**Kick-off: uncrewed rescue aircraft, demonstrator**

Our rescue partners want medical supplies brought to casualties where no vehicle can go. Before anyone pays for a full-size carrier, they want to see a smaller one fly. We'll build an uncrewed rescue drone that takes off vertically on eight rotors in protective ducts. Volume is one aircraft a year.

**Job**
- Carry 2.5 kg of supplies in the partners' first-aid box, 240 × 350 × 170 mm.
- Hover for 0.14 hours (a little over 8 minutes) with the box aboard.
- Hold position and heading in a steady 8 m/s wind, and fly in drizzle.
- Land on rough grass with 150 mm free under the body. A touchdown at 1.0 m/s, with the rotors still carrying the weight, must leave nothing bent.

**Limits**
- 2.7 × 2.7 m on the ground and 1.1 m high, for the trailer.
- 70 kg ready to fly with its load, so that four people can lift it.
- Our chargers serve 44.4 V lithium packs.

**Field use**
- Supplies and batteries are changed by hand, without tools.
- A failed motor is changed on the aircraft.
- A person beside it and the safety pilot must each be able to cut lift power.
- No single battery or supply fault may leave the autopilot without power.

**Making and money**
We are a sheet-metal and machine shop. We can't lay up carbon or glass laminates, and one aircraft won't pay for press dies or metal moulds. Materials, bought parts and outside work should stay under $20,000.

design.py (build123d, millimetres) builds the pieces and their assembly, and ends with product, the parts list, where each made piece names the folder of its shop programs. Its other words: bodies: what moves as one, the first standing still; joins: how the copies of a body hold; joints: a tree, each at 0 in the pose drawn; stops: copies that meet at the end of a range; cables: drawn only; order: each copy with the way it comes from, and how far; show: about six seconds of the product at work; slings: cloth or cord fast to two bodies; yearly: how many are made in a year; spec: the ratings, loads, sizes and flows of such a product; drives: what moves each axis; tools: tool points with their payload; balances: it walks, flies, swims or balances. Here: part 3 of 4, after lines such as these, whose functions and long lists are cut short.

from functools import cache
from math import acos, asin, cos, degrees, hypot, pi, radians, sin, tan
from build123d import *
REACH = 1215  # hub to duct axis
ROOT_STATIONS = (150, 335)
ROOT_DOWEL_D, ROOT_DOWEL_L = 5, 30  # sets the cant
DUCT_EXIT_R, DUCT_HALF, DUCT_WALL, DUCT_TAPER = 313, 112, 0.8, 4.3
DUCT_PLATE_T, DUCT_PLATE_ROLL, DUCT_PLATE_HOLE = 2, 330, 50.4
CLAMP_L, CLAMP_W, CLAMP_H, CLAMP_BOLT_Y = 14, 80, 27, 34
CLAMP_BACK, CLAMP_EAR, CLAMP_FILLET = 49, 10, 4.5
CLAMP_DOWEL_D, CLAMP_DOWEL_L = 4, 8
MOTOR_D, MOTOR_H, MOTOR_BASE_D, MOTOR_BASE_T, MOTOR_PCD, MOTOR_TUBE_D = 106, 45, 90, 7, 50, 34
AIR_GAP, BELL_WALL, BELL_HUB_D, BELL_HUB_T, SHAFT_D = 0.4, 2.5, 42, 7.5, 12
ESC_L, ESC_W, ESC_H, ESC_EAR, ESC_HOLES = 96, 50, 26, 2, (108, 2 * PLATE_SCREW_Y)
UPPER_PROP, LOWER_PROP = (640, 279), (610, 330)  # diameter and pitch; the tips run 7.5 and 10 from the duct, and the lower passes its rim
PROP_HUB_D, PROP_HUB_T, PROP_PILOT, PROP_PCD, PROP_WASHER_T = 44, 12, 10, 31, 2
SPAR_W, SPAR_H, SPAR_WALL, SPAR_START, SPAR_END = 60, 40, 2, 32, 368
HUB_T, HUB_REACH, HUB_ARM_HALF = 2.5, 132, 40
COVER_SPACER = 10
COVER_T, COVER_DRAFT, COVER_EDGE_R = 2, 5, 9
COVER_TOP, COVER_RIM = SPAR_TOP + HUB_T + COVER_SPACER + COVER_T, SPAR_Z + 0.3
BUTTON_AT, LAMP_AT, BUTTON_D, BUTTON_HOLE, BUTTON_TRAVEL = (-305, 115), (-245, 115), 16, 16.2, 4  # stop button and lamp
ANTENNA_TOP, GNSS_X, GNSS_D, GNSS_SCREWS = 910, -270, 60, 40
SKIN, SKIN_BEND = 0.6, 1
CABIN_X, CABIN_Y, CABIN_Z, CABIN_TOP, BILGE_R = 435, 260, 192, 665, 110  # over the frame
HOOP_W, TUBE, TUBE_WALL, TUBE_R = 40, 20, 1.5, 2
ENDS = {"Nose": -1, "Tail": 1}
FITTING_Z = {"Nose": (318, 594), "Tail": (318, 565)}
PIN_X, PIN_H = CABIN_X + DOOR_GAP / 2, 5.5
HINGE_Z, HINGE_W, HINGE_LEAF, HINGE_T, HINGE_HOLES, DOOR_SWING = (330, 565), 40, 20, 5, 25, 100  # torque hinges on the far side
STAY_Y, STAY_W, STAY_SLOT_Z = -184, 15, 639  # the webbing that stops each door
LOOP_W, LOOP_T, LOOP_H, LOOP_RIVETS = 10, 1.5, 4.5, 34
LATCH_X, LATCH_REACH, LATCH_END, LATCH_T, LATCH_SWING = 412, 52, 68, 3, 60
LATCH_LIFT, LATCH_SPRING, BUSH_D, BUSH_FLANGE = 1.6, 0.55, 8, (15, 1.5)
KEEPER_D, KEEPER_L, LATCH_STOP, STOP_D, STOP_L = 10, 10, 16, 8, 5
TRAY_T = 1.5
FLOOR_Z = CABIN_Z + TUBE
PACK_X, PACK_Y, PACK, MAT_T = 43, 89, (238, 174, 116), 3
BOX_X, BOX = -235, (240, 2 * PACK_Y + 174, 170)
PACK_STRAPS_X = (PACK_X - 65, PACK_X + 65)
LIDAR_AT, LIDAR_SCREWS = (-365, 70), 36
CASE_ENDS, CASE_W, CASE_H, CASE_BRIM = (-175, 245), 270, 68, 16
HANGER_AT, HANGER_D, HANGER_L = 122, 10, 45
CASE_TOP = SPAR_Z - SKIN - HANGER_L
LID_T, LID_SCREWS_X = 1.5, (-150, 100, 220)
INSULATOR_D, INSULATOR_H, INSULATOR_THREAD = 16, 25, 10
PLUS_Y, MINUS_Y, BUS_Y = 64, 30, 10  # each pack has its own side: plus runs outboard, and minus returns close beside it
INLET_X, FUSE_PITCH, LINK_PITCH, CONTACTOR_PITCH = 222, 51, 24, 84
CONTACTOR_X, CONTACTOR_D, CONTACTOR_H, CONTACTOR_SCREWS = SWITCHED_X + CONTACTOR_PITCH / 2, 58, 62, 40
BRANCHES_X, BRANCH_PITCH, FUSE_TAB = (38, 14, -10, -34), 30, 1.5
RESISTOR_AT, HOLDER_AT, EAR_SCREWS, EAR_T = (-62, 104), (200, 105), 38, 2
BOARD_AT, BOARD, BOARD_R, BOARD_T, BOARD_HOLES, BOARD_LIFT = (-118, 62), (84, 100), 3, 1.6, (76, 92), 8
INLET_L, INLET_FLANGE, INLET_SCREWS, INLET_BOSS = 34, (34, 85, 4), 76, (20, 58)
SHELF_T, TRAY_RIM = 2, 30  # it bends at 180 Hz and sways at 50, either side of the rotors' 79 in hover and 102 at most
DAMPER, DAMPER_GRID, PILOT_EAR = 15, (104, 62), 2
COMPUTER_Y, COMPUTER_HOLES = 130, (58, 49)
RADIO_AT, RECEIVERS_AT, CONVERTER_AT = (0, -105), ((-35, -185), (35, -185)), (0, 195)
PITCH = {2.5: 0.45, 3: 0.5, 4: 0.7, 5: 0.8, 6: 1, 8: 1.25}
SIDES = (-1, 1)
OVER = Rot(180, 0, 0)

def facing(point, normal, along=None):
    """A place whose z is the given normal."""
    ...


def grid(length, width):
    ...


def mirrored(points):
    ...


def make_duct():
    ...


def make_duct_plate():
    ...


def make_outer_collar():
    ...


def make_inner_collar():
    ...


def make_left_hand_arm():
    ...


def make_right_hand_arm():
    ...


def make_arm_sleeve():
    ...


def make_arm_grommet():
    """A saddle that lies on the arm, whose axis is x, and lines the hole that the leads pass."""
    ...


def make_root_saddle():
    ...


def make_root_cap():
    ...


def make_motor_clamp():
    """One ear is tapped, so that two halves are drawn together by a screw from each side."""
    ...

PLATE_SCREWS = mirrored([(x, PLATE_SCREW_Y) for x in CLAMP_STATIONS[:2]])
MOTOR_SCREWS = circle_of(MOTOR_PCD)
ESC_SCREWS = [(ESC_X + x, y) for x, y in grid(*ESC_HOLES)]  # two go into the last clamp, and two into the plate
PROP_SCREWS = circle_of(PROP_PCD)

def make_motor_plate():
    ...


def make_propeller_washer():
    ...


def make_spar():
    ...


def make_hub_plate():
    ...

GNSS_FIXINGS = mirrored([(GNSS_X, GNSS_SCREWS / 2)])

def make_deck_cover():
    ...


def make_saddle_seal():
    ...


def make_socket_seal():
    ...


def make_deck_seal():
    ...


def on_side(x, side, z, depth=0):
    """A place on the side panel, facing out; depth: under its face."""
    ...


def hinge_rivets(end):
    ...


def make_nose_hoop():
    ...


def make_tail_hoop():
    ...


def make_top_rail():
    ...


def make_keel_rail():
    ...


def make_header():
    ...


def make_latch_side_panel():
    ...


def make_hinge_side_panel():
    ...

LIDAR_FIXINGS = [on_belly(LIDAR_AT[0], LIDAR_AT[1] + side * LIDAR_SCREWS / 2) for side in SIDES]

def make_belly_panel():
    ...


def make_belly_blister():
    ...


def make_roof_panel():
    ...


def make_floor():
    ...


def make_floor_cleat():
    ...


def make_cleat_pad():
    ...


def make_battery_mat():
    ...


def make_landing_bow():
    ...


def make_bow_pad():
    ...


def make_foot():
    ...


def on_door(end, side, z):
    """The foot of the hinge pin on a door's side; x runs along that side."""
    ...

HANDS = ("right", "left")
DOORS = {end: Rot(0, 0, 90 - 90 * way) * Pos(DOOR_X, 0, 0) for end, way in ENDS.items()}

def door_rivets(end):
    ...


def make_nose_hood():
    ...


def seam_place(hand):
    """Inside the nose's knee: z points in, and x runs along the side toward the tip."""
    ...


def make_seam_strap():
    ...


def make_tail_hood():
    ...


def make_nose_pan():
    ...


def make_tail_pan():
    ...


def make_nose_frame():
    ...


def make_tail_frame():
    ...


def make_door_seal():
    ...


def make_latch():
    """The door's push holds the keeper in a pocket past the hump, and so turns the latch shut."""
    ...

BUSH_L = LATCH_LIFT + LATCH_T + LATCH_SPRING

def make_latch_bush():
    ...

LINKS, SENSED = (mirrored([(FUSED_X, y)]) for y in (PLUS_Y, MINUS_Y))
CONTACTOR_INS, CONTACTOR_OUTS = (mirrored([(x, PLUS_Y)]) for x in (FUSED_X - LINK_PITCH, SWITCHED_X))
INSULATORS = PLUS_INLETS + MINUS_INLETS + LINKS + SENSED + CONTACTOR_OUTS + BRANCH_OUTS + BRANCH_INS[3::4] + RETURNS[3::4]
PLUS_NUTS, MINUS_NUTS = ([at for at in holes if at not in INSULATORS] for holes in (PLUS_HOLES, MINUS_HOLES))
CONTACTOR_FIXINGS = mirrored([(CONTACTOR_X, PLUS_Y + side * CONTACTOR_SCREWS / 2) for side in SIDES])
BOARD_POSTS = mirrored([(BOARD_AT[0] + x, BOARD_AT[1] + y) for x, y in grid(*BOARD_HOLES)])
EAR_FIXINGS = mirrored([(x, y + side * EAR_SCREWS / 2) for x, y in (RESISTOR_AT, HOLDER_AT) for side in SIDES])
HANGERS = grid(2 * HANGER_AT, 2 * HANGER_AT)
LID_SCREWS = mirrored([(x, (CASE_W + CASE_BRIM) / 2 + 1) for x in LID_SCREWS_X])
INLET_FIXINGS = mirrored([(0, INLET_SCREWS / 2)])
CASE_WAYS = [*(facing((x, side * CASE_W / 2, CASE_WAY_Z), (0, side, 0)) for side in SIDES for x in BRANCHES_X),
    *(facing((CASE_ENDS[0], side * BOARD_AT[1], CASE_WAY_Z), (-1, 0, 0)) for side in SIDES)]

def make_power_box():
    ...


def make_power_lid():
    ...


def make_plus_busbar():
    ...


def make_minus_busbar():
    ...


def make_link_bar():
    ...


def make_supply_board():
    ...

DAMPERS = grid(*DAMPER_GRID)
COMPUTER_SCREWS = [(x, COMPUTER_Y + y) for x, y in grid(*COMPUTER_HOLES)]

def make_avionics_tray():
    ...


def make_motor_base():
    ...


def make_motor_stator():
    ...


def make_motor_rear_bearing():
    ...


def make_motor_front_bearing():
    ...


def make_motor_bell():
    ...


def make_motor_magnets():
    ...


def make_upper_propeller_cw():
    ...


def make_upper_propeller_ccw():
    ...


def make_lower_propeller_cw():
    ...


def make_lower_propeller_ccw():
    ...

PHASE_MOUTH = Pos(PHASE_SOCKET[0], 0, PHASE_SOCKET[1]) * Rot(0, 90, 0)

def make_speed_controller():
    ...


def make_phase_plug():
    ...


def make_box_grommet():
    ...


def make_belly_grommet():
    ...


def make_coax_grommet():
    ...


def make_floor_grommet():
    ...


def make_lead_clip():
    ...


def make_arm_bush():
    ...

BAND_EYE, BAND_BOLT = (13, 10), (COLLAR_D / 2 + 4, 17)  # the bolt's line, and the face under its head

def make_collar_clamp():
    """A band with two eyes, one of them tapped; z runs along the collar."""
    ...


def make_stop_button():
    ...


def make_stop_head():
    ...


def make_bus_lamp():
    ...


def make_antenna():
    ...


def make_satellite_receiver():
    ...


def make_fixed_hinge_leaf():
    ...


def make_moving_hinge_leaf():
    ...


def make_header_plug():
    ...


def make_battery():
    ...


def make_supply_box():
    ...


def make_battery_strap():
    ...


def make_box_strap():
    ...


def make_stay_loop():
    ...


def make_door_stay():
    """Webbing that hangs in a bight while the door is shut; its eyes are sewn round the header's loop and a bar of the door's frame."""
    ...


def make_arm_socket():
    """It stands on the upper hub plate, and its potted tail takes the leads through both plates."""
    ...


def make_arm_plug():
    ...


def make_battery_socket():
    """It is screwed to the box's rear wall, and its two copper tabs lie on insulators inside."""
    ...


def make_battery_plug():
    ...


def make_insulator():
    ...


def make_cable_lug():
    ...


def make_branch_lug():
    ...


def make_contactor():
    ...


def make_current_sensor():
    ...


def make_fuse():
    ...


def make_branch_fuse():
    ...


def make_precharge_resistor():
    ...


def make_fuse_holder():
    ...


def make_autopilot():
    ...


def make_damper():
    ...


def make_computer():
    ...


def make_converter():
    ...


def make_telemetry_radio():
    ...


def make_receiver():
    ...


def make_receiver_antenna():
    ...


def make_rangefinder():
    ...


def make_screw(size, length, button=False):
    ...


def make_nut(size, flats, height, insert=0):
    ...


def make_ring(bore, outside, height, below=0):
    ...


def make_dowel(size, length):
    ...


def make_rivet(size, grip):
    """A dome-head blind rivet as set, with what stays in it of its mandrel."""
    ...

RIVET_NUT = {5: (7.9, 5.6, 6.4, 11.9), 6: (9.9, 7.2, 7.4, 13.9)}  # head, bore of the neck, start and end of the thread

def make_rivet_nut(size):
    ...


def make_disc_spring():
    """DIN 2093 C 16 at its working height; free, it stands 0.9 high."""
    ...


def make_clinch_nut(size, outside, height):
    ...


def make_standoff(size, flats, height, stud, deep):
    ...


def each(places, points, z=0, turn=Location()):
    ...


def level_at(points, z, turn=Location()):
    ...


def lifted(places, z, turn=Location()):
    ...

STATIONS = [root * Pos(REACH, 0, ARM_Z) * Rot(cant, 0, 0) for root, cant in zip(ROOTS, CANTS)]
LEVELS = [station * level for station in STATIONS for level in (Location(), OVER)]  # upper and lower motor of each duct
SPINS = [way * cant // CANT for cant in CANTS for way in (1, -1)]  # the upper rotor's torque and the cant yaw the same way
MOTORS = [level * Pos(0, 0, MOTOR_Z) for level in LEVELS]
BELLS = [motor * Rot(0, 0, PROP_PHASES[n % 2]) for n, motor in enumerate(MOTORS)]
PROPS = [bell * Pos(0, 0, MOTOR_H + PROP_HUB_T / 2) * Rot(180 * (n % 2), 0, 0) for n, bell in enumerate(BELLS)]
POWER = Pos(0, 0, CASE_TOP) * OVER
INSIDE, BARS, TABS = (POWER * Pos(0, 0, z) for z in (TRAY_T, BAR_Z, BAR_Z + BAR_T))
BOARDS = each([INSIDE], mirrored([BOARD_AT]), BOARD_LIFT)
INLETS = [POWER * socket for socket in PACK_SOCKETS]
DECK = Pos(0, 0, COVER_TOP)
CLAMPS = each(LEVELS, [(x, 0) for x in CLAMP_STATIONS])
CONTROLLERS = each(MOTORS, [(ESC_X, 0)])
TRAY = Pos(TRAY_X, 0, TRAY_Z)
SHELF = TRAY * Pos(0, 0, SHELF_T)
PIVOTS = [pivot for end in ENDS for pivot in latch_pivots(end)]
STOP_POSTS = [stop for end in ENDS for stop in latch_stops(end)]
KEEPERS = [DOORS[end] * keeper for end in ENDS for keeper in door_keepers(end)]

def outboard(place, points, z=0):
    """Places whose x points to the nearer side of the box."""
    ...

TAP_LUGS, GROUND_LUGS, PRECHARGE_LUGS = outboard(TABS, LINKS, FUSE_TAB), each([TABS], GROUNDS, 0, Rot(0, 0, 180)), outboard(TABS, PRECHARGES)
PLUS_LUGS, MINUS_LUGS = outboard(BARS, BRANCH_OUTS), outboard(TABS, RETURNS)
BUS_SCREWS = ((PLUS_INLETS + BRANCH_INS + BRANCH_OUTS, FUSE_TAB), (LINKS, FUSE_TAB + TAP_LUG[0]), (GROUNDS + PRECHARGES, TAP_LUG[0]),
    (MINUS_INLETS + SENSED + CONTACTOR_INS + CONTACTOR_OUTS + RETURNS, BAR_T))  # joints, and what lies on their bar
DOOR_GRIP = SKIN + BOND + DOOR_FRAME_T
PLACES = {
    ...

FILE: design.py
    "Clamp screw, thread lock": each(CLAMPS, [(0, CLAMP_BOLT_Y)], CLAMP_EAR),
    "Motor plate": lifted(LEVELS, CLAMP_H),
    "Motor screw, thread lock": each(LEVELS, MOTOR_SCREWS, CLAMP_H, OVER),
    "Plate screw, thread lock": [screw for motor in MOTORS for screw in each([motor], PLATE_SCREWS) + each([motor], ESC_SCREWS, ESC_EAR)],
    "Speed controller": CONTROLLERS,
    "Phase plug": [controller * PHASE_MOUTH for controller in CONTROLLERS],
    "Motor base": MOTORS,
    "Motor stator": MOTORS,
    "Motor rear bearing": MOTORS,
    "Motor front bearing": MOTORS,
    "Motor bell": BELLS,
    "Motor magnets": BELLS,
    "Upper propeller CW": PROPS[0::4],
    "Lower propeller CCW": PROPS[1::4],
    "Upper propeller CCW": PROPS[2::4],
    "Lower propeller CW": PROPS[3::4],
    "Propeller washer": lifted(BELLS, MOTOR_H + PROP_HUB_T),
    "Propeller screw, thread lock": each(BELLS, PROP_SCREWS, MOTOR_H + PROP_HUB_T + PROP_WASHER_T),
    "Power box": [POWER],
    "Hanger spacer": level_at(HANGERS, CASE_TOP),
    "Hanger screw, thread lock": each([INSIDE], HANGERS),
    "Box grommet": [POWER * hole for hole in CASE_WAYS],
    "Lid nut": each([POWER], LID_SCREWS, CASE_H - TRAY_T, OVER),
    "Power lid": lifted([POWER], CASE_H),
    "Lid screw, nylon patch": each([POWER], LID_SCREWS, CASE_H + LID_T),
    "Insulator": each([INSIDE], INSULATORS),
    "Insulator screw, thread lock": each([POWER], INSULATORS, 0, OVER),
    "Battery socket": INLETS,
    "Inlet screw": each(INLETS, INLET_FIXINGS, INLET_FLANGE[2]),
    "Inlet nut": each(INLETS, INLET_FIXINGS, -TRAY_T, OVER),
    "Battery plug": lifted(INLETS, INLET_L),
    "Plus busbar": [BARS],
    "Minus busbar": [BARS],
    "Link bar": each([BARS], LINKS),
    "Clinch nut": each([BARS], PLUS_NUTS + MINUS_NUTS + CONTACTOR_INS, 0, OVER),
    "Contactor": each([INSIDE], mirrored([(CONTACTOR_X, PLUS_Y)])),
    "Contactor screw, thread lock": each([POWER], CONTACTOR_FIXINGS, 0, OVER),
    "Current sensor": each([TABS], mirrored([(INLET_X - FUSE_PITCH / 2, MINUS_Y)])),
    "Fuse": each([TABS], mirrored([(INLET_X - FUSE_PITCH / 2, PLUS_Y)])),
    "Branch fuse": outboard(TABS, mirrored([(x, PLUS_Y + BRANCH_PITCH / 2) for x in BRANCHES_X])),
    "Branch lug": PLUS_LUGS + MINUS_LUGS,
    "Cable lug": TAP_LUGS + GROUND_LUGS + PRECHARGE_LUGS,
    "Bus screw, thread lock": [screw for joints, stack in BUS_SCREWS for screw in each([TABS], joints, stack)],
    "Precharge resistor": outboard(INSIDE, mirrored([RESISTOR_AT])),
    "Fuse holder": outboard(INSIDE, mirrored([HOLDER_AT])),
    "Ear screw": each([INSIDE], EAR_FIXINGS, EAR_T),
    "Board spacer": each([INSIDE], BOARD_POSTS),
    "Supply board": BOARDS,
    "Board screw": each([INSIDE], BOARD_POSTS, BOARD_LIFT + BOARD_T),
    "Panel nut": each([POWER], BOARD_POSTS + EAR_FIXINGS, 0, OVER),
    "Sensor screw, nylon patch": LIDAR_FIXINGS + each([DECK], GNSS_FIXINGS, -COVER_T, OVER),
    "Avionics tray": [TRAY],
    "Damper": each([SHELF], DAMPERS),
    "Damper screw, nylon patch": each([TRAY], DAMPERS, 0, OVER) + each([SHELF], DAMPERS, DAMPER + PILOT_EAR),
    "Autopilot": lifted([SHELF], DAMPER),
    "Computer": each([SHELF], [(0, COMPUTER_Y)]),
    "Computer screw, nylon patch": each([TRAY], COMPUTER_SCREWS, 0, OVER),
    "Converter": each([SHELF], [CONVERTER_AT]),
    "Telemetry radio": each([SHELF], [RADIO_AT]),
    "Receiver": each([SHELF], RECEIVERS_AT),
    "Rangefinder": level_at([LIDAR_AT], CABIN_Z),
    "Battery mat": [Pos(PACK_X, 0, FLOOR_Z + TRAY_T)],
    "Battery": [Pos(PACK_X, side * PACK_Y, FLOOR_Z + TRAY_T + MAT_T) for side in SIDES],
    "Battery strap": [Pos(x, 0, FLOOR_Z) for x in PACK_STRAPS_X],
    "Supply box": [Pos(BOX_X, 0, FLOOR_Z + TRAY_T)],
    "Box strap": [Pos(BOX_X, 0, FLOOR_Z)],
    **{f"{end} {part}": [DOORS[end]] for end in ENDS for part in ("hood", "pan", "frame")},
    "Seam strap": [DOORS["Nose"] * seam_place(hand) for hand in HANDS],
    "Door seal": list(DOORS.values()),
    "Door stay": [DOORS[end] * Pos(0, way * STAY_Y, 0) for end, way in ENDS.items()],
    "Fixed hinge leaf": [on_side(way * PIN_X, 1, z) for way in ENDS.values() for z in HINGE_Z],
    "Moving hinge leaf": [DOORS[end] * on_door(end, way, z) for end, way in ENDS.items() for z in HINGE_Z],
    "Hinge rivet": lifted([rivet for end in ENDS for rivet in [DOORS[end] * at for at in door_rivets(end)] + hinge_rivets(end)], HINGE_T),
    "Keeper": KEEPERS,
    "Keeper screw": lifted(KEEPERS, KEEPER_L),
    "Keeper nut": lifted(KEEPERS, -DOOR_GRIP, OVER),
    "Latch washer": PIVOTS,
    "Latch": [facing((way * LATCH_X, -CABIN_Y - SKIN - LATCH_LIFT - LATCH_T / 2, z), (0, -way, 0), (way, 0, 0))
        for end, way in ENDS.items() for z in FITTING_Z[end]],
    "Latch spring": lifted(PIVOTS, LATCH_LIFT + LATCH_T),
    "Latch bush": PIVOTS,
    "Latch screw, thread lock": lifted(PIVOTS, BUSH_L + BUSH_FLANGE[1]),
    "Latch rivet nut": lifted(PIVOTS, -SKIN),
    "Latch stop": STOP_POSTS,
    "Stop rivet": lifted(STOP_POSTS, STOP_L),
}

if __name__ == "__main__":
    assembly = Compound(children=[
        *[at * make_nose_hoop() for at in PLACES["Nose hoop"]],  # Nose hoop
        *[at * make_tail_hoop() for at in PLACES["Tail hoop"]],  # Tail hoop
        *[at * make_top_rail() for at in PLACES["Top rail"]],  # Top rail
        *[at * make_keel_rail() for at in PLACES["Keel rail"]],  # Keel rail
        *[at * make_header() for at in PLACES["Header"]],  # Header
        *[at * make_header_plug() for at in PLACES["Header plug"]],  # Header plug
        *[at * make_stay_loop() for at in PLACES["Stay loop"]],  # Stay loop
        *[at * make_rivet(4, LOOP_T + TUBE_WALL) for at in PLACES["Loop rivet"]],  # Loop rivet
        *[at * make_rivet_nut(6) for at in PLACES["Rivet nut"]],  # Rivet nut
        *[at * make_floor() for at in PLACES["Floor"]],  # Floor
        *[at * make_floor_cleat() for at in PLACES["Floor cleat"]],  # Floor cleat
        *[at * make_cleat_pad() for at in PLACES["Cleat pad"]],  # Cleat pad
        *[at * make_rivet(4, 2 * TRAY_T + TUBE_WALL) for at in PLACES["Cleat rivet"]],  # Cleat rivet
        *[at * make_floor_grommet() for at in PLACES["Floor grommet"]],  # Floor grommet
        *[at * make_lead_clip() for at in PLACES["Lead clip"]],  # Lead clip
        *[at * make_belly_panel() for at in PLACES["Belly panel"]],  # Belly panel
        *[at * make_belly_grommet() for at in PLACES["Belly grommet"]],  # Belly grommet
        *[at * make_belly_blister() for at in PLACES["Belly blister"]],  # Belly blister
        *[at * make_latch_side_panel() for at in PLACES["Latch side panel"]],  # Latch side panel
        *[at * make_hinge_side_panel() for at in PLACES["Hinge side panel"]],  # Hinge side panel
        *[at * make_roof_panel() for at in PLACES["Roof panel"]],  # Roof panel
        *[at * make_deck_seal() for at in PLACES["Deck seal"]],  # Deck seal
        *[at * make_rivet(4, SKIN + TUBE_WALL) for at in PLACES["Skin rivet"]],  # Skin rivet
        *[at * make_rivet(4, TRAY_T + TUBE_WALL) for at in PLACES["Floor rivet"]],  # Floor rivet
        *[at * make_rivet(4, SHELF_T + TUBE_WALL) for at in PLACES["Tray rivet"]],  # Tray rivet
        *[at * make_landing_bow() for at in PLACES["Landing bow"]],  # Landing bow
        *[at * make_screw(6, 40) for at in PLACES["Bow bolt"]],  # Bow bolt
        *[at * make_bow_pad() for at in PLACES["Bow pad"]],  # Bow pad
        *[at * make_nut(6, 10, 5.2, 1.8) for at in PLACES["Bow nut"]],  # Bow nut
        *[at * make_foot() for at in PLACES["Foot"]],  # Foot
        *[at * make_ring(8, 9, 12, 12) for at in PLACES["Foot insert"]],  # Foot insert
        *[at * make_screw(8, 16) for at in PLACES["Foot screw, nylon patch"]],  # Foot screw, nylon patch
        *[at * make_spar() for at in PLACES["Spar"]],  # Spar
        *[at * make_hub_plate() for at in PLACES["Hub plate"]],  # Hub plate
        *[at * make_rivet(6.4, HUB_T + SPAR_WALL) for at in PLACES["Hub rivet"]],  # Hub rivet
        *[at * make_rivet_nut(5) for at in PLACES["Hanger rivet nut"]],  # Hanger rivet nut
        *[at * make_arm_socket() for at in PLACES["Arm socket"]],  # Arm socket
        *[at * make_screw(3, 12, True) for at in PLACES["Socket screw"]],  # Socket screw
        *[at * make_nut(3, 5.5, 2.4, 1.6) for at in PLACES["Socket nut"]],  # Socket nut
        *[at * make_arm_plug() for at in PLACES["Arm plug"]],  # Arm plug
        *[at * make_coax_grommet() for at in PLACES["Coax grommet"]],  # Coax grommet
        *[at * make_root_saddle() for at in PLACES["Root saddle"]],  # Root saddle
        *[at * make_screw(6, 16) for at in PLACES["Saddle screw, thread lock"]],  # Saddle screw, thread lock
        *[at * make_screw(6, 16) for at in PLACES["Spar screw, thread lock"]],  # Spar screw, thread lock
        *[at * make_dowel(ROOT_DOWEL_D, ROOT_DOWEL_L) for at in PLACES["Root dowel"]],  # Root dowel
        *[at * make_root_cap() for at in PLACES["Root cap"]],  # Root cap
        *[at * make_screw(5, 20) for at in PLACES["Cap screw, thread lock"]],  # Cap screw, thread lock
        *[at * make_standoff(5, 8, COVER_SPACER, 8, 8.5) for at in PLACES["Cover standoff"]],  # Cover standoff
        *[at * make_nut(5, 8, 4.7) for at in PLACES["Standoff nut, thread lock"]],  # Standoff nut, thread lock
        *[at * make_deck_cover() for at in PLACES["Deck cover"]],  # Deck cover
        *[at * make_screw(5, 8, True) for at in PLACES["Cover screw, nylon patch"]],  # Cover screw, nylon patch
        *[at * make_saddle_seal() for at in PLACES["Saddle seal"]],  # Saddle seal
        *[at * make_socket_seal() for at in PLACES["Socket seal"]],  # Socket seal
        *[at * make_stop_button() for at in PLACES["Stop button"]],  # Stop button
        *[at * make_stop_head() for at in PLACES["Stop head"]],  # Stop head
        *[at * make_bus_lamp() for at in PLACES["Bus lamp"]],  # Bus lamp
        *[at * make_nut(BUTTON_D, 19, 4) for at in PLACES["Ring nut"]],  # Ring nut
        *[at * make_antenna() for at in PLACES["Antenna"]],  # Antenna
        *[at * make_ring(6.4, 12, 0.5) for at in PLACES["Antenna washer"]],  # Antenna washer
        *[at * make_nut(6, 10, 3) for at in PLACES["Antenna nut"]],  # Antenna nut
        *[at * make_receiver_antenna() for at in PLACES["Receiver antenna"]],  # Receiver antenna
        *[at * make_satellite_receiver() for at in PLACES["Satellite receiver"]],  # Satellite receiver
        *[at * make_left_hand_arm() for at in PLACES["Left-hand arm"]],  # Left-hand arm
        *[at * make_right_hand_arm() for at in PLACES["Right-hand arm"]],  # Right-hand arm
        *[at * make_arm_sleeve() for at in PLACES["Arm sleeve"]],  # Arm sleeve
        *[at * make_arm_grommet() for at in PLACES["Arm grommet"]],  # Arm grommet
        *[at * make_arm_bush() for at in PLACES["Arm bush"]],  # Arm bush
        *[at * make_duct() for at in PLACES["Duct"]],  # Duct
        *[at * make_duct_plate() for at in PLACES["Duct plate"]],  # Duct plate

        *[at * make_rivet(4, DUCT_WALL + DUCT_PLATE_T + 0.1) for at in PLACES["Duct rivet"]],  # Duct rivet
        *[at * make_outer_collar() for at in PLACES["Outer collar"]],  # Outer collar
        *[at * make_inner_collar() for at in PLACES["Inner collar"]],  # Inner collar
        *[at * make_collar_clamp() for at in PLACES["Collar clamp"]],  # Collar clamp
        *[at * make_screw(6, 35) for at in PLACES["Band screw, thread lock"]],  # Band screw, thread lock
        *[at * make_screw(5, 60) for at in PLACES["Collar bolt"]],  # Collar bolt
        *[at * make_nut(5, 8, 4.7, 1.5) for at in PLACES["Collar nut"]],  # Collar nut
        *[at * make_motor_clamp() for at in PLACES["Motor clamp"]],  # Motor clamp
        *[at * make_dowel(CLAMP_DOWEL_D, CLAMP_DOWEL_L) for at in PLACES["Clamp dowel"]],  # Clamp dowel
        *[at * make_screw(5, 20) for at in PLACES["Clamp screw, thread lock"]],  # Clamp screw, thread lock
        *[at * make_motor_plate() for at in PLACES["Motor plate"]],  # Motor plate
        *[at * make_screw(4, 10) for at in PLACES["Motor screw, thread lock"]],  # Motor screw, thread lock
        *[at * make_screw(4, 12) for at in PLACES["Plate screw, thread lock"]],  # Plate screw, thread lock
        *[at * make_speed_controller() for at in PLACES["Speed controller"]],  # Speed controller
        *[at * make_phase_plug() for at in PLACES["Phase plug"]],  # Phase plug
        *[at * make_motor_base() for at in PLACES["Motor base"]],  # Motor base
        *[at * make_motor_stator() for at in PLACES["Motor stator"]],  # Motor stator
        *[at * make_motor_rear_bearing() for at in PLACES["Motor rear bearing"]],  # Motor rear bearing
        *[at * make_motor_front_bearing() for at in PLACES["Motor front bearing"]],  # Motor front bearing
        *[at * make_motor_bell() for at in PLACES["Motor bell"]],  # Motor bell
        *[at * make_motor_magnets() for at in PLACES["Motor magnets"]],  # Motor magnets
        *[at * make_upper_propeller_cw() for at in PLACES["Upper propeller CW"]],  # Upper propeller CW
        *[at * make_lower_propeller_ccw() for at in PLACES["Lower propeller CCW"]],  # Lower propeller CCW
        *[at * make_upper_propeller_ccw() for at in PLACES["Upper propeller CCW"]],  # Upper propeller CCW
        *[at * make_lower_propeller_cw() for at in PLACES["Lower propeller CW"]],  # Lower propeller CW
        *[at * make_propeller_washer() for at in PLACES["Propeller washer"]],  # Propeller washer
        *[at * make_screw(4, 20) for at in PLACES["Propeller screw, thread lock"]],  # Propeller screw, thread lock
        *[at * make_power_box() for at in PLACES["Power box"]],  # Power box
        *[at * make_ring(5.3, HANGER_D, HANGER_L) for at in PLACES["Hanger spacer"]],  # Hanger spacer
        *[at * make_screw(5, 60) for at in PLACES["Hanger screw, thread lock"]],  # Hanger screw, thread lock
        *[at * make_box_grommet() for at in PLACES["Box grommet"]],  # Box grommet
        *[at * make_clinch_nut(4, 7.9, 2) for at in PLACES["Lid nut"]],  # Lid nut
        *[at * make_power_lid() for at in PLACES["Power lid"]],  # Power lid
        *[at * make_screw(4, 8, True) for at in PLACES["Lid screw, nylon patch"]],  # Lid screw, nylon patch
        *[at * make_insulator() for at in PLACES["Insulator"]],  # Insulator
        *[at * make_screw(6, 10, True) for at in PLACES["Insulator screw, thread lock"]],  # Insulator screw, thread lock
        *[at * make_battery_socket() for at in PLACES["Battery socket"]],  # Battery socket
        *[at * make_screw(4, 12, True) for at in PLACES["Inlet screw"]],  # Inlet screw
        *[at * make_nut(4, 7, 3.2, 1.8) for at in PLACES["Inlet nut"]],  # Inlet nut
        *[at * make_battery_plug() for at in PLACES["Battery plug"]],  # Battery plug
        *[at * make_plus_busbar() for at in PLACES["Plus busbar"]],  # Plus busbar
        *[at * make_minus_busbar() for at in PLACES["Minus busbar"]],  # Minus busbar
        *[at * make_link_bar() for at in PLACES["Link bar"]],  # Link bar
        *[at * make_clinch_nut(6, 11, 4) for at in PLACES["Clinch nut"]],  # Clinch nut
        *[at * make_contactor() for at in PLACES["Contactor"]],  # Contactor
        *[at * make_screw(5, 8, True) for at in PLACES["Contactor screw, thread lock"]],  # Contactor screw, thread lock
        *[at * make_current_sensor() for at in PLACES["Current sensor"]],  # Current sensor
        *[at * make_fuse() for at in PLACES["Fuse"]],  # Fuse
        *[at * make_branch_fuse() for at in PLACES["Branch fuse"]],  # Branch fuse
        *[at * make_branch_lug() for at in PLACES["Branch lug"]],  # Branch lug
        *[at * make_cable_lug() for at in PLACES["Cable lug"]],  # Cable lug
        *[at * make_screw(6, 12) for at in PLACES["Bus screw, thread lock"]],  # Bus screw, thread lock
        *[at * make_precharge_resistor() for at in PLACES["Precharge resistor"]],  # Precharge resistor
        *[at * make_fuse_holder() for at in PLACES["Fuse holder"]],  # Fuse holder
        *[at * make_screw(3, 10, True) for at in PLACES["Ear screw"]],  # Ear screw
        *[at * make_ring(3.2, 6, BOARD_LIFT) for at in PLACES["Board spacer"]],  # Board spacer
        *[at * make_supply_board() for at in PLACES["Supply board"]],  # Supply board
        *[at * make_screw(3, 16, True) for at in PLACES["Board screw"]],  # Board screw
        *[at * make_nut(3, 5.5, 2.4, 1.6) for at in PLACES["Panel nut"]],  # Panel nut
        *[at * make_screw(3, 6, True) for at in PLACES["Sensor screw, nylon patch"]],  # Sensor screw, nylon patch
        *[at * make_avionics_tray() for at in PLACES["Avionics tray"]],  # Avionics tray
        *[at * make_damper() for at in PLACES["Damper"]],  # Damper
        *[at * make_screw(4, 6, True) for at in PLACES["Damper screw, nylon patch"]],  # Damper screw, nylon patch
        *[at * make_autopilot() for at in PLACES["Autopilot"]],  # Autopilot
        *[at * make_computer() for at in PLACES["Computer"]],  # Computer
        *[at * make_screw(2.5, 6) for at in PLACES["Computer screw, nylon patch"]],  # Computer screw, nylon patch
        *[at * make_converter() for at in PLACES["Converter"]],  # Converter
        *[at * make_telemetry_radio() for at in PLACES["Telemetry radio"]],  # Telemetry radio
        *[at * make_receiver() for at in PLACES["Receiver"]],  # Receiver
        *[at * make_rangefinder() for at in PLACES["Rangefinder"]],  # Rangefinder
        *[at * make_battery_mat() for at in PLACES["Battery mat"]],  # Battery mat
        *[at * make_battery() for at in PLACES["Battery"]],  # Battery
        *[at * make_battery_strap() for at in PLACES["Battery strap"]],  # Battery strap
        *[at * make_supply_box() for at in PLACES["Supply box"]],  # Supply box
        *[at * make_box_strap() for at in PLACES["Box strap"]],  # Box strap
        *[at * make_nose_hood() for at in PLACES["Nose hood"]],  # Nose hood
        *[at * make_nose_pan() for at in PLACES["Nose pan"]],  # Nose pan
        *[at * make_nose_frame() for at in PLACES["Nose frame"]],  # Nose frame
        *[at * make_tail_hood() for at in PLACES["Tail hood"]],  # Tail hood
        *[at * make_tail_pan() for at in PLACES["Tail pan"]],  # Tail pan
        *[at * make_tail_frame() for at in PLACES["Tail frame"]],  # Tail frame
        *[at * make_seam_strap() for at in PLACES["Seam strap"]],  # Seam strap
        *[at * make_door_seal() for at in PLACES["Door seal"]],  # Door seal
        *[at * make_door_stay() for at in PLACES["Door stay"]],  # Door stay
        *[at * make_fixed_hinge_leaf() for at in PLACES["Fixed hinge leaf"]],  # Fixed hinge leaf
        *[at * make_moving_hinge_leaf() for at in PLACES["Moving hinge leaf"]],  # Moving hinge leaf
        *[at * make_rivet(4, HINGE_T + DOOR_GRIP) for at in PLACES["Hinge rivet"]],  # Hinge rivet
        *[at * make_ring(5.3, KEEPER_D, KEEPER_L) for at in PLACES["Keeper"]],  # Keeper
        *[at * make_screw(5, 20, True) for at in PLACES["Keeper screw"]],  # Keeper screw
        *[at * make_nut(5, 8, 4.7, 1.5) for at in PLACES["Keeper nut"]],  # Keeper nut
        *[at * make_ring(8.4, 16, LATCH_LIFT) for at in PLACES["Latch washer"]],  # Latch washer
        *[at * make_latch() for at in PLACES["Latch"]],  # Latch
        *[at * make_disc_spring() for at in PLACES["Latch spring"]],  # Latch spring
        *[at * make_latch_bush() for at in PLACES["Latch bush"]],  # Latch bush
        *[at * make_screw(5, 20, True) for at in PLACES["Latch screw, thread lock"]],  # Latch screw, thread lock
        *[at * make_rivet_nut(5) for at in PLACES["Latch rivet nut"]],  # Latch rivet nut
        *[at * make_ring(4.3, STOP_D, STOP_L) for at in PLACES["Latch stop"]],  # Latch stop
        *[at * make_rivet(4, STOP_L + SKIN + TUBE_WALL) for at in PLACES["Stop rivet"]],  # Stop rivet
    ])


# ---------------------------------------------------------------- the product


def spot(place, *point):
    return [round(v, 3) for v in (place * Pos(*point)).position]


def way(place, *direction):
    return [round(v, 5) + 0.0 for v in ((place * Pos(*direction)).position - place.position).normalized()]


def copies(name, first=0, count=None):
    return [f"{name}-{n + 1}" for n in range(len(PLACES[name]))][first:first + count if count else None]


def share(name, n, parts):
    """The nth of so many equal shares of a piece's copies."""
    count = len(PLACES[name]) // parts
    return copies(name, n * count, count)


def made(name, material, finish, **more):
    return {name: {"folder": name.lower().replace(" ", "_").replace("-", "_"), "material": material, "finish": finish, **more}}


def bought(name, what, finish=None, material=None, grams=None, **more):
    given = {"bought": what, "finish": finish, "material": material, "grams": grams, **more}
    return {name: {key: value for key, value in given.items() if value is not None}}


def threads(size, points, start, end, male=False, pitch=None):
    return [{"male": male, "d": size, "pitch": pitch or PITCH[size], "from": [*at, start], "to": [*at, end]} for at in points]


BAR, SHEET, SECTION = "aluminium 6061-T6", "aluminium 5052-H32", "aluminium 6063-T6"
WHITE, CHARCOAL, BLACK = "#f1f1ee paint", "#2b2f30 plastic", "black anodised"
MOTOR = "brushless outrunner motor 9520, 160 KV, 12S, 110 A peak, sensorless, bearings 6001 and 6901"
HINGE = "torque hinge 40 x 40, 1.2 N m"
BUTTON = "emergency stop button 16 mm, head 30, twist release, 2 NC contacts 60 V 3 A, IP65"
AXIS = [(0, 0)]

PIECES = {}
for entry in (
    *(made(name, SECTION, "aluminium") for name in ("Nose hoop", "Tail hoop", "Top rail", "Keel rail", "Header")),
    *(made(name, SHEET, WHITE) for name in ("Latch side panel", "Hinge side panel", "Nose hood", "Tail hood")),
    *(made(name, SHEET, "#d9d4b4 paint") for name in ("Nose pan", "Tail pan")),
    *(made(name, SHEET, "#1b1d20 paint") for name in ("Belly panel", "Roof panel")),
    *(made(name, SHEET, "aluminium")
        for name in ("Floor", "Floor cleat", "Avionics tray", "Power box", "Nose frame", "Tail frame", "Seam strap", "Duct plate")),
    *(made(name, "aluminium 7075-T6", "aluminium") for name in ("Landing bow", "Bow pad")),
    *(made(name, BAR, "aluminium")
        for name in ("Root saddle", "Root cap", "Outer collar", "Inner collar", "Motor clamp", "Propeller washer", "Spar", "Hub plate")),
    *(made(name, BAR, BLACK) for name in ("Left-hand arm", "Right-hand arm", "Arm sleeve", "Motor plate", "Latch")),
    made("Duct", SHEET, "#2b2f30 paint"),
    made("Deck cover", "ASA", CHARCOAL),
    made("Belly blister", "ASA", "#1b1d20 plastic"),
    *(made(name, "copper", "tin") for name in ("Plus busbar", "Minus busbar", "Link bar")),
    *(made(name, "foam", "black foam") for name in ("Door seal", "Saddle seal", "Socket seal", "Deck seal", "Battery mat", "Cleat pad")),
    made("Latch bush", "stainless steel 303", "stainless steel"),
    *(made(name, "PA12", "black plastic") for name in ("Foot", "Arm grommet")),
    made("Power lid", "PC", "clear"),
    made("Supply board", "FR4", "green"),
    bought("Motor base", MOTOR, BLACK, "aluminium 7075", 125, threads=threads(4, MOTOR_SCREWS, 0, MOTOR_BASE_T)),
    bought("Motor stator", MOTOR, "copper", "copper on silicon steel", 430),
    bought("Motor rear bearing", MOTOR, "steel", "bearing steel", 21),
    bought("Motor front bearing", MOTOR, "steel", "bearing steel", 11),
    bought("Motor bell", MOTOR, BLACK, "aluminium and steel", 190, threads=threads(4, PROP_SCREWS, MOTOR_H, MOTOR_H - BELL_HUB_T)),
    bought("Motor magnets", MOTOR, "nickel", "neodymium", 85),
    *(bought(f"{level} propeller {hand}", f"carbon propeller {size}, two blades, {hand}, balanced by its maker", "#202224 plastic", "carbon fibre", 85)
      for level, size in (("Upper", f"26 x 11, trimmed to {UPPER_PROP[0]} mm"), ("Lower", "24 x 13")) for hand in ("CW", "CCW")),
    bought("Speed controller", "speed controller for brushless motors, 12S, 150 A, potted, with speed telemetry and a phase socket", BLACK,
        "aluminium", 220),
    bought("Phase plug", "keyed latching plug, 3 poles 120 A", "#e0b010 plastic", "PA6 and brass", 16),
    bought("Battery", "lithium polymer battery pack 12S, 44.4 V 30 Ah, 25 C, with protection board, thermistor and handle",
        "#30343a plastic", "lithium polymer cells", 7640),
    bought("Battery strap", "webbing strap 25 mm with cam buckle", "#b02020 fabric", "fabric", 45, flexible=True),
    bought("Box strap", "webbing strap 25 mm with cam buckle, long", "#b02020 fabric", "fabric", 50, flexible=True),
    bought("Door stay", "webbing strap 15 mm with two sewn eyes", "black fabric", "fabric", 9, flexible=True),
    bought("Stay loop", "footman loop for 15 mm webbing", "stainless steel", "stainless steel 304", 5),
    bought("Supply box", "first-aid box 240 x 350 x 170", "#d8501c plastic", "PP", 600, prop=True),
    bought("Contactor", "sealed DC contactor 500 A, coil 48 V 3 W", "black plastic", "PBT and copper", 430,
        threads=threads(5, mirrored([(0, CONTACTOR_SCREWS / 2)]), 0, 9)),
    bought("Current sensor", "Hall current sensor 600 A on a bar", "#2050a0 plastic", "PBT and copper", 55),
    bought("Fuse", "bolt-down fuse 500 A 70 V, M6", "#505458 plastic", "PA6 and copper", 14),
    bought("Branch fuse", "bolt-down fuse 125 A 58 V, M6", "#2f8a4a plastic", "PA6 and copper", 4),
    bought("Insulator", "stand-off insulator 16 x 25 with two brass inserts M6", "#a03020 plastic", "polyester and brass", 12,
        threads=threads(6, AXIS, 0, INSULATOR_THREAD) + threads(6, AXIS, INSULATOR_H, INSULATOR_H - INSULATOR_THREAD)),
    bought("Precharge resistor", "wire-wound resistor 22 ohm 25 W in an aluminium case", "gold anodised", "aluminium", 14),
    bought("Fuse holder", "panel holder with a blade fuse 5 A 58 V", "black plastic", "PA6 and brass", 12),
    bought("Cable lug", "bare ring terminal 2.5 mm2, M6", "tin", "copper, tinned", 2),
    bought("Branch lug", "tubular cable lug 10 mm2, M6", "tin", "copper, tinned", 7),
    bought("Arm socket", "keyed panel socket, 2 poles 120 A and 2 signal pins, shrouded, potted, IP65", "black plastic", "PA6 and brass", 40),
    bought("Arm plug", "keyed latching angle plug, 2 poles 120 A and 2 signal pins, IP65", "black plastic", "PA6 and brass", 22),
    bought("Battery socket", "keyed panel socket, 2 poles 450 A, shrouded, with busbar tabs", "#c02818 plastic", "PA6 and copper", 130),
    bought("Battery plug", "keyed latching angle plug, 2 poles 450 A, shrouded, with lead clamp", "#c02818 plastic", "PA6 and copper", 140),
    bought("Stop button", BUTTON, "#e8c010 plastic", "PA6 and brass", 9, threads=threads(BUTTON_D, AXIS, 0, -10, True, 1)),
    bought("Stop head", BUTTON, "#d02018 plastic", "PA6", 5),
    bought("Bus lamp", "LED signal lamp 16 mm, red, 24 V 20 mA, IP65", "#d02018 plastic", "PC", 9,
        threads=threads(BUTTON_D, AXIS, 0, -10, True, 1)),
    bought("Ring nut", "panel nut M16 x 1", "black plastic", "PA6", 0.5, threads=threads(BUTTON_D, AXIS, 0, 4, pitch=1)),
    bought("Converter", "potted DC converter 18-75 V to 5 V 5 A, short-circuit proof", BLACK, "aluminium", 35),
    bought("Collar clamp", "bolt clamp 48-51, band 20 x 0.8, for an M6 screw", "stainless steel", "stainless steel 304", 45,
        threads=[{"male": False, "d": 6, "pitch": 1, "from": [BAND_BOLT[0], BAND_EYE[1] - BAND_BOLT[1], 0], "to": [BAND_BOLT[0], -BAND_BOLT[1], 0]}]),
    bought("Autopilot", "autopilot with three inertial sensors, barometer and two power inputs, 5 V 3 W", "#e06a10 plastic", "aluminium and ABS", 105),
    bought("Damper", "silicone gel mount 15 x 15, 1.5 N/mm, two tapped holes M4", "black rubber", "silicone", 7,
        threads=threads(4, AXIS, 0, 5.5) + threads(4, AXIS, DAMPER, DAMPER - 5.5)),
    bought("Computer", "single-board computer 5 V 7 W with heat sink, holes 58 x 49", "#1e6e3c plastic", "FR4", 75,
        threads=threads(2.5, grid(*COMPUTER_HOLES), 0, 6)),
    bought("Telemetry radio", "telemetry radio 900 MHz, 5 V 2 W, for a remote antenna", "#284890 plastic", "ABS", 20),
    bought("Receiver", "remote-control receiver for two antennas, 5 V 0.3 W", "black plastic", "ABS", 12),
    bought("Receiver antenna", "self-adhesive dipole antenna 2.4 GHz", "black plastic", "polyimide", 2),
    bought("Rangefinder", "laser rangefinder 40 m, 5 V 0.5 W", "black plastic", "ABS", 15,
        threads=threads(3, [(0, side * LIDAR_SCREWS / 2) for side in SIDES], 0, 7)),
    bought("Satellite receiver", "GNSS receiver with compass, 5 V 0.5 W", "white plastic", "ASA", 45,
        threads=threads(3, [(0, side * GNSS_SCREWS / 2) for side in SIDES], 0, 6)),
    bought("Antenna", "whip antenna 900 MHz on an SMA bulkhead", "#3a3d40 plastic", "TPE and brass", 28,
        threads=threads(6, AXIS, 0, -9, True, 0.75)),  # SMA is 1/4-36
    bought("Fixed hinge leaf", HINGE, "black paint", "zinc", 36),
    bought("Moving hinge leaf", HINGE, "black paint", "zinc", 29),
    bought("Header plug", "ribbed tube end plug 40 x 20, flat head", "#b4b6ba plastic", "polyethylene", 4),
    bought("Box grommet", "rubber grommet for a 18 mm hole, 18 x 14, 1.5 mm panel", "black rubber", "rubber EPDM", 1.3, flexible=True),
    bought("Belly grommet", "rubber grommet for a 10 mm hole, 10 x 6, 1 mm panel", "black rubber", "rubber EPDM", 0.5, flexible=True),
    bought("Coax grommet", "rubber grommet for a 25 mm hole, 25 x 19, 2.5 mm panel", "black rubber", "rubber EPDM", 3, flexible=True),
    bought("Floor grommet", "rubber grommet for a 14 mm hole, 14 x 10, 1.5 mm panel", "black rubber", "rubber EPDM", 1.06, flexible=True),
    bought("Lead clip", "self-adhesive cable clip for 3 mm", "black plastic", "PA6", 0.5),
    *(bought(name, "blind rivet 4 x 6, dome, aluminium, grip 1 to 3", "aluminium", "aluminium AlMg3.5", 0.58, set=True)
        for name in ("Skin rivet", "Floor rivet", "Loop rivet", "Duct rivet")),
    *(bought(name, "blind rivet 4 x 8, dome, aluminium, grip 3 to 5", "aluminium", "aluminium AlMg3.5", 0.7, set=True)
        for name in ("Cleat rivet", "Tray rivet")),
    bought("Hinge rivet", "blind rivet 4 x 12, dome, aluminium, grip 6.5 to 8.5", BLACK, "aluminium AlMg3.5", 0.92, set=True),
    bought("Hub rivet", "blind rivet 6.4 x 12, dome, aluminium, grip 3 to 6", "aluminium", "aluminium AlMg3.5", 2.63, set=True),
    bought("Stop rivet", "blind rivet 4 x 12, dome, aluminium, grip 6.5 to 8.5", "aluminium", "aluminium AlMg3.5", 0.92, set=True),
    *(bought(name, f"blind rivet nut M{size}, reduced head, sheet 0.5-3, steel", "zinc steel", "zinc steel", grams,
        threads=threads(size, AXIS, -RIVET_NUT[size][2], -RIVET_NUT[size][3]))
      for name, size, grams in (("Rivet nut", 6, 3.36), ("Latch rivet nut", 5, 1.64), ("Hanger rivet nut", 5, 1.64))),
    bought("Latch spring", "disc spring 16 x 8.2 x 0.4, free height 0.9, 150 N", "bright steel", "spring steel", 0.47, flexible=True),
    bought("Latch stop", "aluminium round spacer M4 x 5, plain, outside 8", "aluminium", "aluminium", 0.48),
    bought("Arm bush", "ribbed open end bush for tube 45 x 2, a cable guard", "black plastic", "polyethylene", 3),
    bought("Cover standoff", "male-female hexagon standoff M5 x 10 + 8, 8 across flats, brass", "brass", "brass", 4.64,
        threads=threads(5, AXIS, -1.2, -8, True) + threads(5, AXIS, COVER_SPACER, 1.5)),
    bought("Board spacer", "aluminium round spacer M3 x 8, plain, outside 6", "aluminium", "aluminium", 0.44),
    bought("Hanger spacer", "aluminium round spacer M5 x 45, plain, outside 10", "aluminium", "aluminium", 6.9),
    bought("Keeper", "aluminium round spacer M5 x 10, plain, outside 10", BLACK, "aluminium", 1.5),
    *(bought(name, what, "blackened steel", "stainless steel 304")
        for name, what in {"Keeper screw": "ISO7380 M5x20", "Latch screw, thread lock": "ISO7380 M5x20",
            "Cover screw, nylon patch": "ISO7380 M5x8", "Band screw, thread lock": "ISO4762 M6x35", "Collar nut": "ISO7040 M5"}.items()),
    *(bought(name, what, "zinc steel") for name, what in {
        "Bow bolt": "ISO4762 M6x40", "Bow nut": "ISO7040 M6", "Foot screw, nylon patch": "ISO4762 M8x16",
        "Saddle screw, thread lock": "ISO4762 M6x16", "Spar screw, thread lock": "ISO4762 M6x16",
        "Cap screw, thread lock": "ISO4762 M5x20", "Collar bolt": "ISO4762 M5x60", "Clamp screw, thread lock": "ISO4762 M5x20",
        "Keeper nut": "ISO7040 M5", "Standoff nut, thread lock": "ISO4032 M5", "Hanger screw, thread lock": "ISO4762 M5x60",
        "Motor screw, thread lock": "ISO4762 M4x10", "Plate screw, thread lock": "ISO4762 M4x12",
        "Propeller screw, thread lock": "ISO4762 M4x20", "Socket screw": "ISO7380 M3x12", "Socket nut": "ISO10511 M3",
        "Inlet screw": "ISO7380 M4x12", "Inlet nut": "ISO10511 M4", "Bus screw, thread lock": "ISO4762 M6x12", "Clinch nut": "CLINCH M6",
        "Insulator screw, thread lock": "ISO7380 M6x10", "Contactor screw, thread lock": "ISO7380 M5x8",
        "Lid nut": "CLINCH M4", "Lid screw, nylon patch": "ISO7380 M4x8",
        "Sensor screw, nylon patch": "ISO7380 M3x6", "Board screw": "ISO7380 M3x16", "Ear screw": "ISO7380 M3x10", "Panel nut": "ISO10511 M3",
        "Damper screw, nylon patch": "ISO7380 M4x6", "Computer screw, nylon patch": "ISO4762 M2.5x6", "Antenna nut": "ISO4035 M6x0.75",
        "Antenna washer": "DIN137 M6"}.items()),
    *(bought(name, what) for name, what in {"Root dowel": "ISO2338 5x30", "Clamp dowel": "ISO2338 4x8", "Foot insert": "INSERT M8x12",
        "Latch washer": "NYLON M8"}.items()),
):
    PIECES |= entry

ROTORS = [f"{level} rotor {k + 1}" for k in range(4) for level in ("upper", "lower")]
PROPELLERS = [f"{kind}-{pair}" for pair in (1, 2)
    for kind in ("Upper propeller CW", "Lower propeller CCW", "Upper propeller CCW", "Lower propeller CW")]
ARMS = [f"{hand}-hand arm-{pair}" for pair in (1, 2) for hand in ("Left", "Right")]
LATCHES = [f"{end.lower()} {level} latch" for end in ENDS for level in ("lower", "upper")]

BODIES = {"airframe": ["Nose hoop-1"]}
JOINTS, STOPS, SLINGS = [], [], []
for n, rotor in enumerate(ROTORS):
    BODIES[rotor] = [f"Motor bell-{n + 1}", f"Motor magnets-{n + 1}", PROPELLERS[n], f"Propeller washer-{n + 1}",
        *share("Propeller screw, thread lock", n, 8)]
    JOINTS.append({"name": rotor, "type": "hinge", "on": "airframe", "moves": rotor, "at": spot(MOTORS[n], 0, 0, 0),
        "axis": way(STATIONS[n // 2], 0, 0, SPINS[n])})
for n, latch in enumerate(LATCHES):
    BODIES[latch] = [f"Latch-{n + 1}"]
    JOINTS.append({"name": latch, "type": "hinge", "on": "airframe", "moves": latch, "at": spot(PLACES["Latch"][n], 0, 0, 0),
        "axis": way(PLACES["Latch"][n], 0, 0, 1), "range": [0, LATCH_SWING], "holds_by": [f"Latch spring-{n + 1}", f"Latch-{n + 1}"]})
    STOPS += [{"joint": latch, "at": 0, "between": [f"Latch-{n + 1}", f"Keeper-{n + 1}"]},
        {"joint": latch, "at": LATCH_SWING, "between": [f"Latch-{n + 1}", f"Latch stop-{n + 1}"]}]
for k, (end, side) in enumerate(ENDS.items()):
    door = f"{end.lower()} door"
    BODIES[door] = [f"{end} hood-1", f"{end} pan-1", f"{end} frame-1", *copies("Hinge rivet", 8 * k, 4),
        *(copy for name in ("Door seal", "Moving hinge leaf", "Keeper", "Keeper screw", "Keeper nut") for copy in share(name, k, 2))]
    JOINTS.append({"name": door, "type": "hinge", "on": "airframe", "moves": door,
        "at": spot(PLACES["Fixed hinge leaf"][2 * k], 0, 0, PIN_H), "axis": [0, 0, side], "range": [0, DOOR_SWING],
        "after": dict.fromkeys(LATCHES[2 * k:2 * k + 2], LATCH_SWING),
        "holds_by": [f"Fixed hinge leaf-{2 * k + 1}", f"Moving hinge leaf-{2 * k + 1}"]})
    SLINGS.append([f"Door stay-{k + 1}", "airframe", door])
BODIES["nose door"] += copies("Seam strap")
BODIES["stop head"] = ["Stop head-1"]
JOINTS.append({"name": "stop", "type": "slide", "on": "airframe", "moves": "stop head", "at": [*BUTTON_AT, COVER_TOP], "axis": [0, 0, -1],
    "range": [0, BUTTON_TRAVEL], "holds_by": ["Stop button-1", "Stop head-1"]})
STOPS.append({"joint": "stop", "at": BUTTON_TRAVEL, "between": ["Stop head-1", "Stop button-1"]})


def pairs(ones, others, how):
    return [[one, other, how] for one, other in zip(ones, others)]


JOINS = [
    *([f"{end} hoop-1", tube, "weld"] for k, end in enumerate(ENDS)
        for tube in (*copies("Top rail"), *copies("Keel rail"), f"Header-{k + 1}")),  # TIG, ground flush under the skins
    *pairs(copies("Duct plate")[::2], copies("Outer collar"), "weld"),
    *pairs(copies("Duct plate")[1::2], copies("Inner collar"), "weld"),
    *([f"{end} {a}-1", f"{end} {b}-1", "glue"] for end in ENDS for a, b in (("hood", "pan"), ("hood", "frame"), ("pan", "frame"))),  # epoxy on the laps
    *([cover, "Nose hood-1", "glue"] for cover in copies("Seam strap")),
    *pairs(copies("Door seal"), ["Nose frame-1", "Tail frame-1"], "glue"),
    *pairs(copies("Door stay") * 2, [*copies("Stay loop"), "Nose frame-1", "Tail frame-1"], "tie"),  # each eye is threaded, then sewn shut
    *pairs(copies("Arm sleeve"), [arm_copy for arm_copy in ARMS for _ in ROOT_STATIONS], "glue"),
    *pairs(copies("Root dowel"), copies("Root saddle")[::2], "glue"),  # retaining compound
    *([f"Clamp dowel-{3 * k + n + 1}", f"Motor clamp-{6 * k + n + 1}", "glue"] for k in range(4) for n in range(3)),
    *pairs(copies("Arm grommet"), [arm_copy for arm_copy in ARMS for _ in SIDES], "glue"),
    *pairs(copies("Inner collar"), ARMS, "clamp"),
    *pairs(copies("Collar clamp"), copies("Inner collar"), "clamp"),
    *([seal, "Deck cover-1", "glue"] for seal in copies("Saddle seal") + copies("Socket seal")),
    *([piece, "Roof panel-1", "glue"] for piece in ("Deck seal-1", *copies("Header"))),  # polyurethane sealant
    ["Belly blister-1", "Belly panel-1", "glue"],  # polyurethane sealant
    *pairs(copies("Header plug"), ["Header-1"] * 2 + ["Header-2"] * 2, "press"),
    *pairs(copies("Arm bush"), ARMS, "press"),
    *pairs(copies("Rivet nut"), copies("Top rail") * 2, "crimp"),  # pulled up to a bulge behind the wall, and drawn unset
    *pairs(copies("Latch rivet nut"), ["Nose hoop-1"] * 2 + ["Tail hoop-1"] * 2, "crimp"),
    *pairs(copies("Hanger rivet nut"), ["Spar-3", "Spar-2", "Spar-4", "Spar-1"], "crimp"),
    *pairs(copies("Foot insert"), copies("Foot"), "press"),  # knurled, and melted in
    *pairs(copies("Clinch nut") + copies("Lid nut"), ["Plus busbar-1"] * len(PLUS_NUTS) + ["Minus busbar-1"] * len(MINUS_NUTS)
        + copies("Link bar") + ["Power box-1"] * len(LID_SCREWS), "press"),  # the metal flows into the nut's groove
    *(join for plug, socket in (("Arm plug", "Arm socket"), ("Battery plug", "Battery socket"), ("Phase plug", "Speed controller"))
      for join in pairs(copies(plug), copies(socket), "snap")),  # their contacts are left out
    *([unit, "Avionics tray-1", "glue"] for unit in ("Telemetry radio-1", "Converter-1", *copies("Receiver"))),  # foam tape
    *pairs(copies("Receiver antenna"), ["Deck cover-1"] * 2 + ["Belly blister-1"] * 2, "glue"),
    *pairs(copies("Lead clip"), ["Floor cleat-1", "Nose hoop-1", "Nose hoop-1"] * 2 + ["Belly panel-1"], "glue"),
    ["Battery mat-1", "Floor-1", "glue"], *pairs(copies("Cleat pad"), copies("Floor cleat", 1), "glue"),
    *([web, "Floor-1", "tie"] for web in copies("Battery strap") + copies("Box strap")),  # sewn eyes in the rim's slots
    *([web, pack, "tie"] for web in copies("Battery strap") for pack in copies("Battery")),  # drawn tight by a cam buckle
    ["Supply box-1", "Floor-1", "rests"],  # between two cleats; its strap holds it down in flight
]

X, Y, Z = [1, 0, 0], [0, 1, 0], [0, 0, 1]
BACK, LEFT, BELOW = [-1, 0, 0], [0, -1, 0], [0, 0, -1]


def put(names, direction=Z, travel=80):
    return {"put": [names] if isinstance(names, str) else names, "from": direction, "travel": travel}


def fit(name, first=0, count=None, travel=30, beyond=None):
    """Steps for copies that come in along their own z; beyond: the move that first brings them inside."""
    ways = {}
    for copy, place in zip(copies(name, first, count), PLACES[name][first:]):
        ways.setdefault(tuple(way(place, 0, 0, 1)), []).append(copy)
    if beyond:
        return [{"put": names, "path": [[travel * v for v in direction], beyond]} for direction, names in ways.items()]
    return [put(names, list(direction), travel) for direction, names in ways.items()]


def group(name, first, *steps):
    return {"group": name, "steps": [{"put": [first]}, *steps]}


def arm_steps(k):
    """An arm with its duct and its two motors, built on the bench."""
    station, out, steps = STATIONS[k], way(STATIONS[k], 1, 0, 0), []
    back = [-v for v in out]
    for n, (side, direction) in enumerate((("Outer", out), ("Inner", back))):
        steps.append(group(f"{side} bracket {k + 1}", f"Duct plate-{2 * k + n + 1}", put(f"{side} collar-{k + 1}", direction)))
    for n in (2 * k, 2 * k + 1):
        up = way(LEVELS[n], 0, 0, 1)
        motor = [f"Motor {part}-{n + 1}" for part in ("base", "stator", "rear bearing", "front bearing", "bell", "magnets")]
        # the plug stands on the motor's short leads, and the controller slides along the plate onto it
        steps.append(group(f"drive {n + 1}", f"Motor plate-{n + 1}", put(motor, up), put(f"Phase plug-{n + 1}", up),
            *fit("Motor screw, thread lock", 4 * n, 4), put(f"Speed controller-{n + 1}", back, 150),
            *fit("Plate screw, thread lock", 8 * n + 6, 2)))
    up, down = way(station, 0, 0, 1), way(station, 0, 0, -1)
    return steps + [group(
        f"arm {k + 1}", f"Duct-{k + 1}", put(f"@Outer bracket {k + 1}", out),
        put(f"@Inner bracket {k + 1}", back), *fit("Duct rivet", 8 * k, 8),
        put(f"Collar clamp-{k + 1}", back), put(ARMS[k], back, REACH), *fit("Band screw, thread lock", k, 1, 50),
        *fit("Collar bolt", k, 1, 70), *fit("Collar nut", k, 1), put(f"Arm sleeve-{2 * k + 2}", back, 300),
        put(f"Arm sleeve-{2 * k + 1}", back), put(f"Arm bush-{k + 1}", back),
        *fit("Arm grommet", 2 * k, 2), *fit("Motor clamp", 6 * k, 6, 150), *fit("Clamp dowel", 3 * k, 3),
        *fit("Clamp screw, thread lock", 6 * k, 6), put(f"@drive {2 * k + 1}", up, 150), put(f"@drive {2 * k + 2}", down, 150),
        *(step for n in (2 * k, 2 * k + 1) for step in fit("Plate screw, thread lock", 8 * n, 6)))]


def door_steps(k, end):
    leaves = [put([f"Moving hinge leaf-{n + 1}", f"Fixed hinge leaf-{n + 1}"], Y) for n in (2 * k, 2 * k + 1)]
    hood = [group("strapped hood", "Nose hood-1", *fit("Seam strap", beyond=[0, 0, -300]))] if end == "Nose" else []
    return [*hood, group(f"{end} door", f"{end} pan-1", put(f"{end} frame-1", [-ENDS[end], 0, 0]),
        put("@strapped hood" if hood else f"{end} hood-1", Z, 500), put(f"Door seal-{k + 1}", [-ENDS[end], 0, 0]), *leaves,
                  *fit("Hinge rivet", 8 * k, 4), *fit("Keeper", 2 * k, 2), *fit("Keeper screw", 2 * k, 2),
                  *fit("Keeper nut", 2 * k, 2, 70, [-100 * ENDS[end], 0, 0])),
        # the door is clamped shut on shims of DOOR_GAP, and the fixed leaves are drilled through
        put(f"@{end} door", [ENDS[end], 0, 0], 100), *fit("Hinge rivet", 8 * k + 4, 4)]


def gear_steps(k):
    feet = (2 * k, 2 * k + 1)
    return [*(group(f"foot {n + 1}", f"Foot-{n + 1}", *fit("Foot insert", n, 1)) for n in feet),
            group(f"gear {k + 1}", f"Landing bow-{k + 1}", *(put(f"@foot {n + 1}", BELOW) for n in feet),
                *fit("Foot screw, nylon patch", 2 * k, 2)),
            put(f"@gear {k + 1}", BELOW)]


def spar_steps(k):
    screws, dowel = fit("Saddle screw, thread lock", 4 * k, 4, 60), fit("Root dowel", k, 1, 60)
    nut = fit("Hanger rivet nut", (3, 1, 0, 2)[k], 1)
    return group(f"spar {k + 1}", f"Spar-{k + 1}", *nut, put(share("Root saddle", k, 4)), *screws, *dowel)


# Before a rivet is set, a drill is run through both its pieces, clamped in place; that has no step of its own
ORDER = [
    # the welded frame, its floor, belly and legs
    {"put": ["Nose hoop-1"]}, put(copies("Top rail") + copies("Keel rail"), X), put("Tail hoop-1", X), put(copies("Header")),
    *fit("Header plug"), *fit("Rivet nut"), *fit("Latch rivet nut"), *fit("Stay loop"), *fit("Loop rivet"),
    put("Floor-1", Z, 480), *fit("Floor grommet"), put(copies("Floor cleat"), Z, 480), *fit("Cleat rivet"), *fit("Floor rivet"),
    *fit("Lead clip", 0, 6), put("Battery mat-1", Z, 480), *fit("Cleat pad", beyond=[0, 0, 480]),
    group("blister", "Belly blister-1", *fit("Receiver antenna", 2)),
    group("belly", "Belly panel-1", put(["Rangefinder-1", "Belly grommet-1", "Lead clip-7"]), *fit("Sensor screw, nylon patch", 0, 2),
        put("@blister", BELOW)),
    put("@belly", BELOW), *fit("Skin rivet", 0, 8),
    *gear_steps(0), *gear_steps(1), *fit("Bow bolt", travel=60), *fit("Bow pad"), *fit("Bow nut"),
    # avionics, then the skins
    group("avionics", "Avionics tray-1", *fit("Damper"), *fit("Damper screw, nylon patch", 0, 4), put("Autopilot-1"),
        *fit("Damper screw, nylon patch", 4),
          put(["Computer-1", "Converter-1", "Telemetry radio-1", *copies("Receiver")]), *fit("Computer screw, nylon patch")),
    put("@avionics", Z, 160), *fit("Tray rivet"),
    put("Latch side panel-1", LEFT, 100), put("Hinge side panel-1", Y, 100), put("Roof panel-1"), *fit("Skin rivet", 8),
    put("Deck seal-1"),
    # the power box, which is wired on the bench
    group("plus bar", "Plus busbar-1", *fit("Clinch nut", 0, len(PLUS_NUTS))),
    group("minus bar", "Minus busbar-1", *fit("Clinch nut", len(PLUS_NUTS), len(MINUS_NUTS))),
    *(group(f"link {k + 1}", f"Link bar-{k + 1}", *fit("Clinch nut", len(PLUS_NUTS + MINUS_NUTS) + k, 1)) for k in range(2)),
    group("power", "Power box-1", *fit("Lid nut"), *fit("Box grommet"), *fit("Insulator", travel=80), *fit("Insulator screw, thread lock"),
        *fit("Battery socket", travel=60), *fit("Inlet screw"), *fit("Inlet nut", travel=10, beyond=[0, 0, -80]),
        *(put(bar, BELOW) for bar in ("@plus bar", "@minus bar", "@link 1", "@link 2")), *fit("Branch lug", travel=80),
        *fit("Contactor", travel=80), *fit("Contactor screw, thread lock"),
        put(copies("Current sensor") + copies("Fuse") + copies("Branch fuse"), BELOW), *fit("Cable lug", travel=80),
        *fit("Bus screw, thread lock", travel=80), put(copies("Precharge resistor") + copies("Fuse holder") + copies("Board spacer"), BELOW),
        *fit("Supply board", travel=80), *fit("Ear screw", travel=80), *fit("Board screw", travel=80), *fit("Panel nut")),
    # the hub, with the box under it and the cover over it
    group("upper plate", "Hub plate-2", *fit("Cover standoff"), *fit("Standoff nut, thread lock"), *fit("Coax grommet", 1),
        *fit("Arm socket", travel=60), *fit("Socket screw"), *fit("Socket nut", travel=60)),
    *map(spar_steps, range(4)),
    group("hub", "Hub plate-1", *fit("Coax grommet", 0, 1), *(put(f"@spar {k + 1}") for k in range(4)), *fit("Hub rivet", 0, 24),
        put("@upper plate", Z, 120), *fit("Hub rivet", 24), put(copies("Hanger spacer"), BELOW), put("@power", BELOW),
        *fit("Hanger screw, thread lock", travel=80), *fit("Power lid"), *fit("Lid screw, nylon patch")),
    put("@hub", Z, 250), *fit("Spar screw, thread lock", travel=110),
    group("cover", "Deck cover-1", put(["Antenna-1", "Satellite receiver-1", "Bus lamp-1"]),
        put(["Stop button-1", "Stop head-1"]), *fit("Ring nut"), *fit("Antenna washer"), *fit("Antenna nut"),
        *fit("Sensor screw, nylon patch", 2), *fit("Receiver antenna", 0, 2)),
    put("@cover", Z, 120), *fit("Cover screw, nylon patch"), *fit("Saddle seal", travel=60), *fit("Socket seal"),
    # arms and propellers; caps and motor clamps take 2.5 N m a screw
    # the leads go into each arm on the bench, and have no step of their own
    *(step for k in range(4) for step in (*arm_steps(k), put(f"@arm {k + 1}", Z, 300))),
    *fit("Root cap"), *fit("Cap screw, thread lock"), *fit("Arm plug", travel=60),
    *(put(propeller_copy, way(LEVELS[n], 0, 0, 1), 60) for n, propeller_copy in enumerate(PROPELLERS)),
    *fit("Propeller washer"), *fit("Propeller screw, thread lock"),
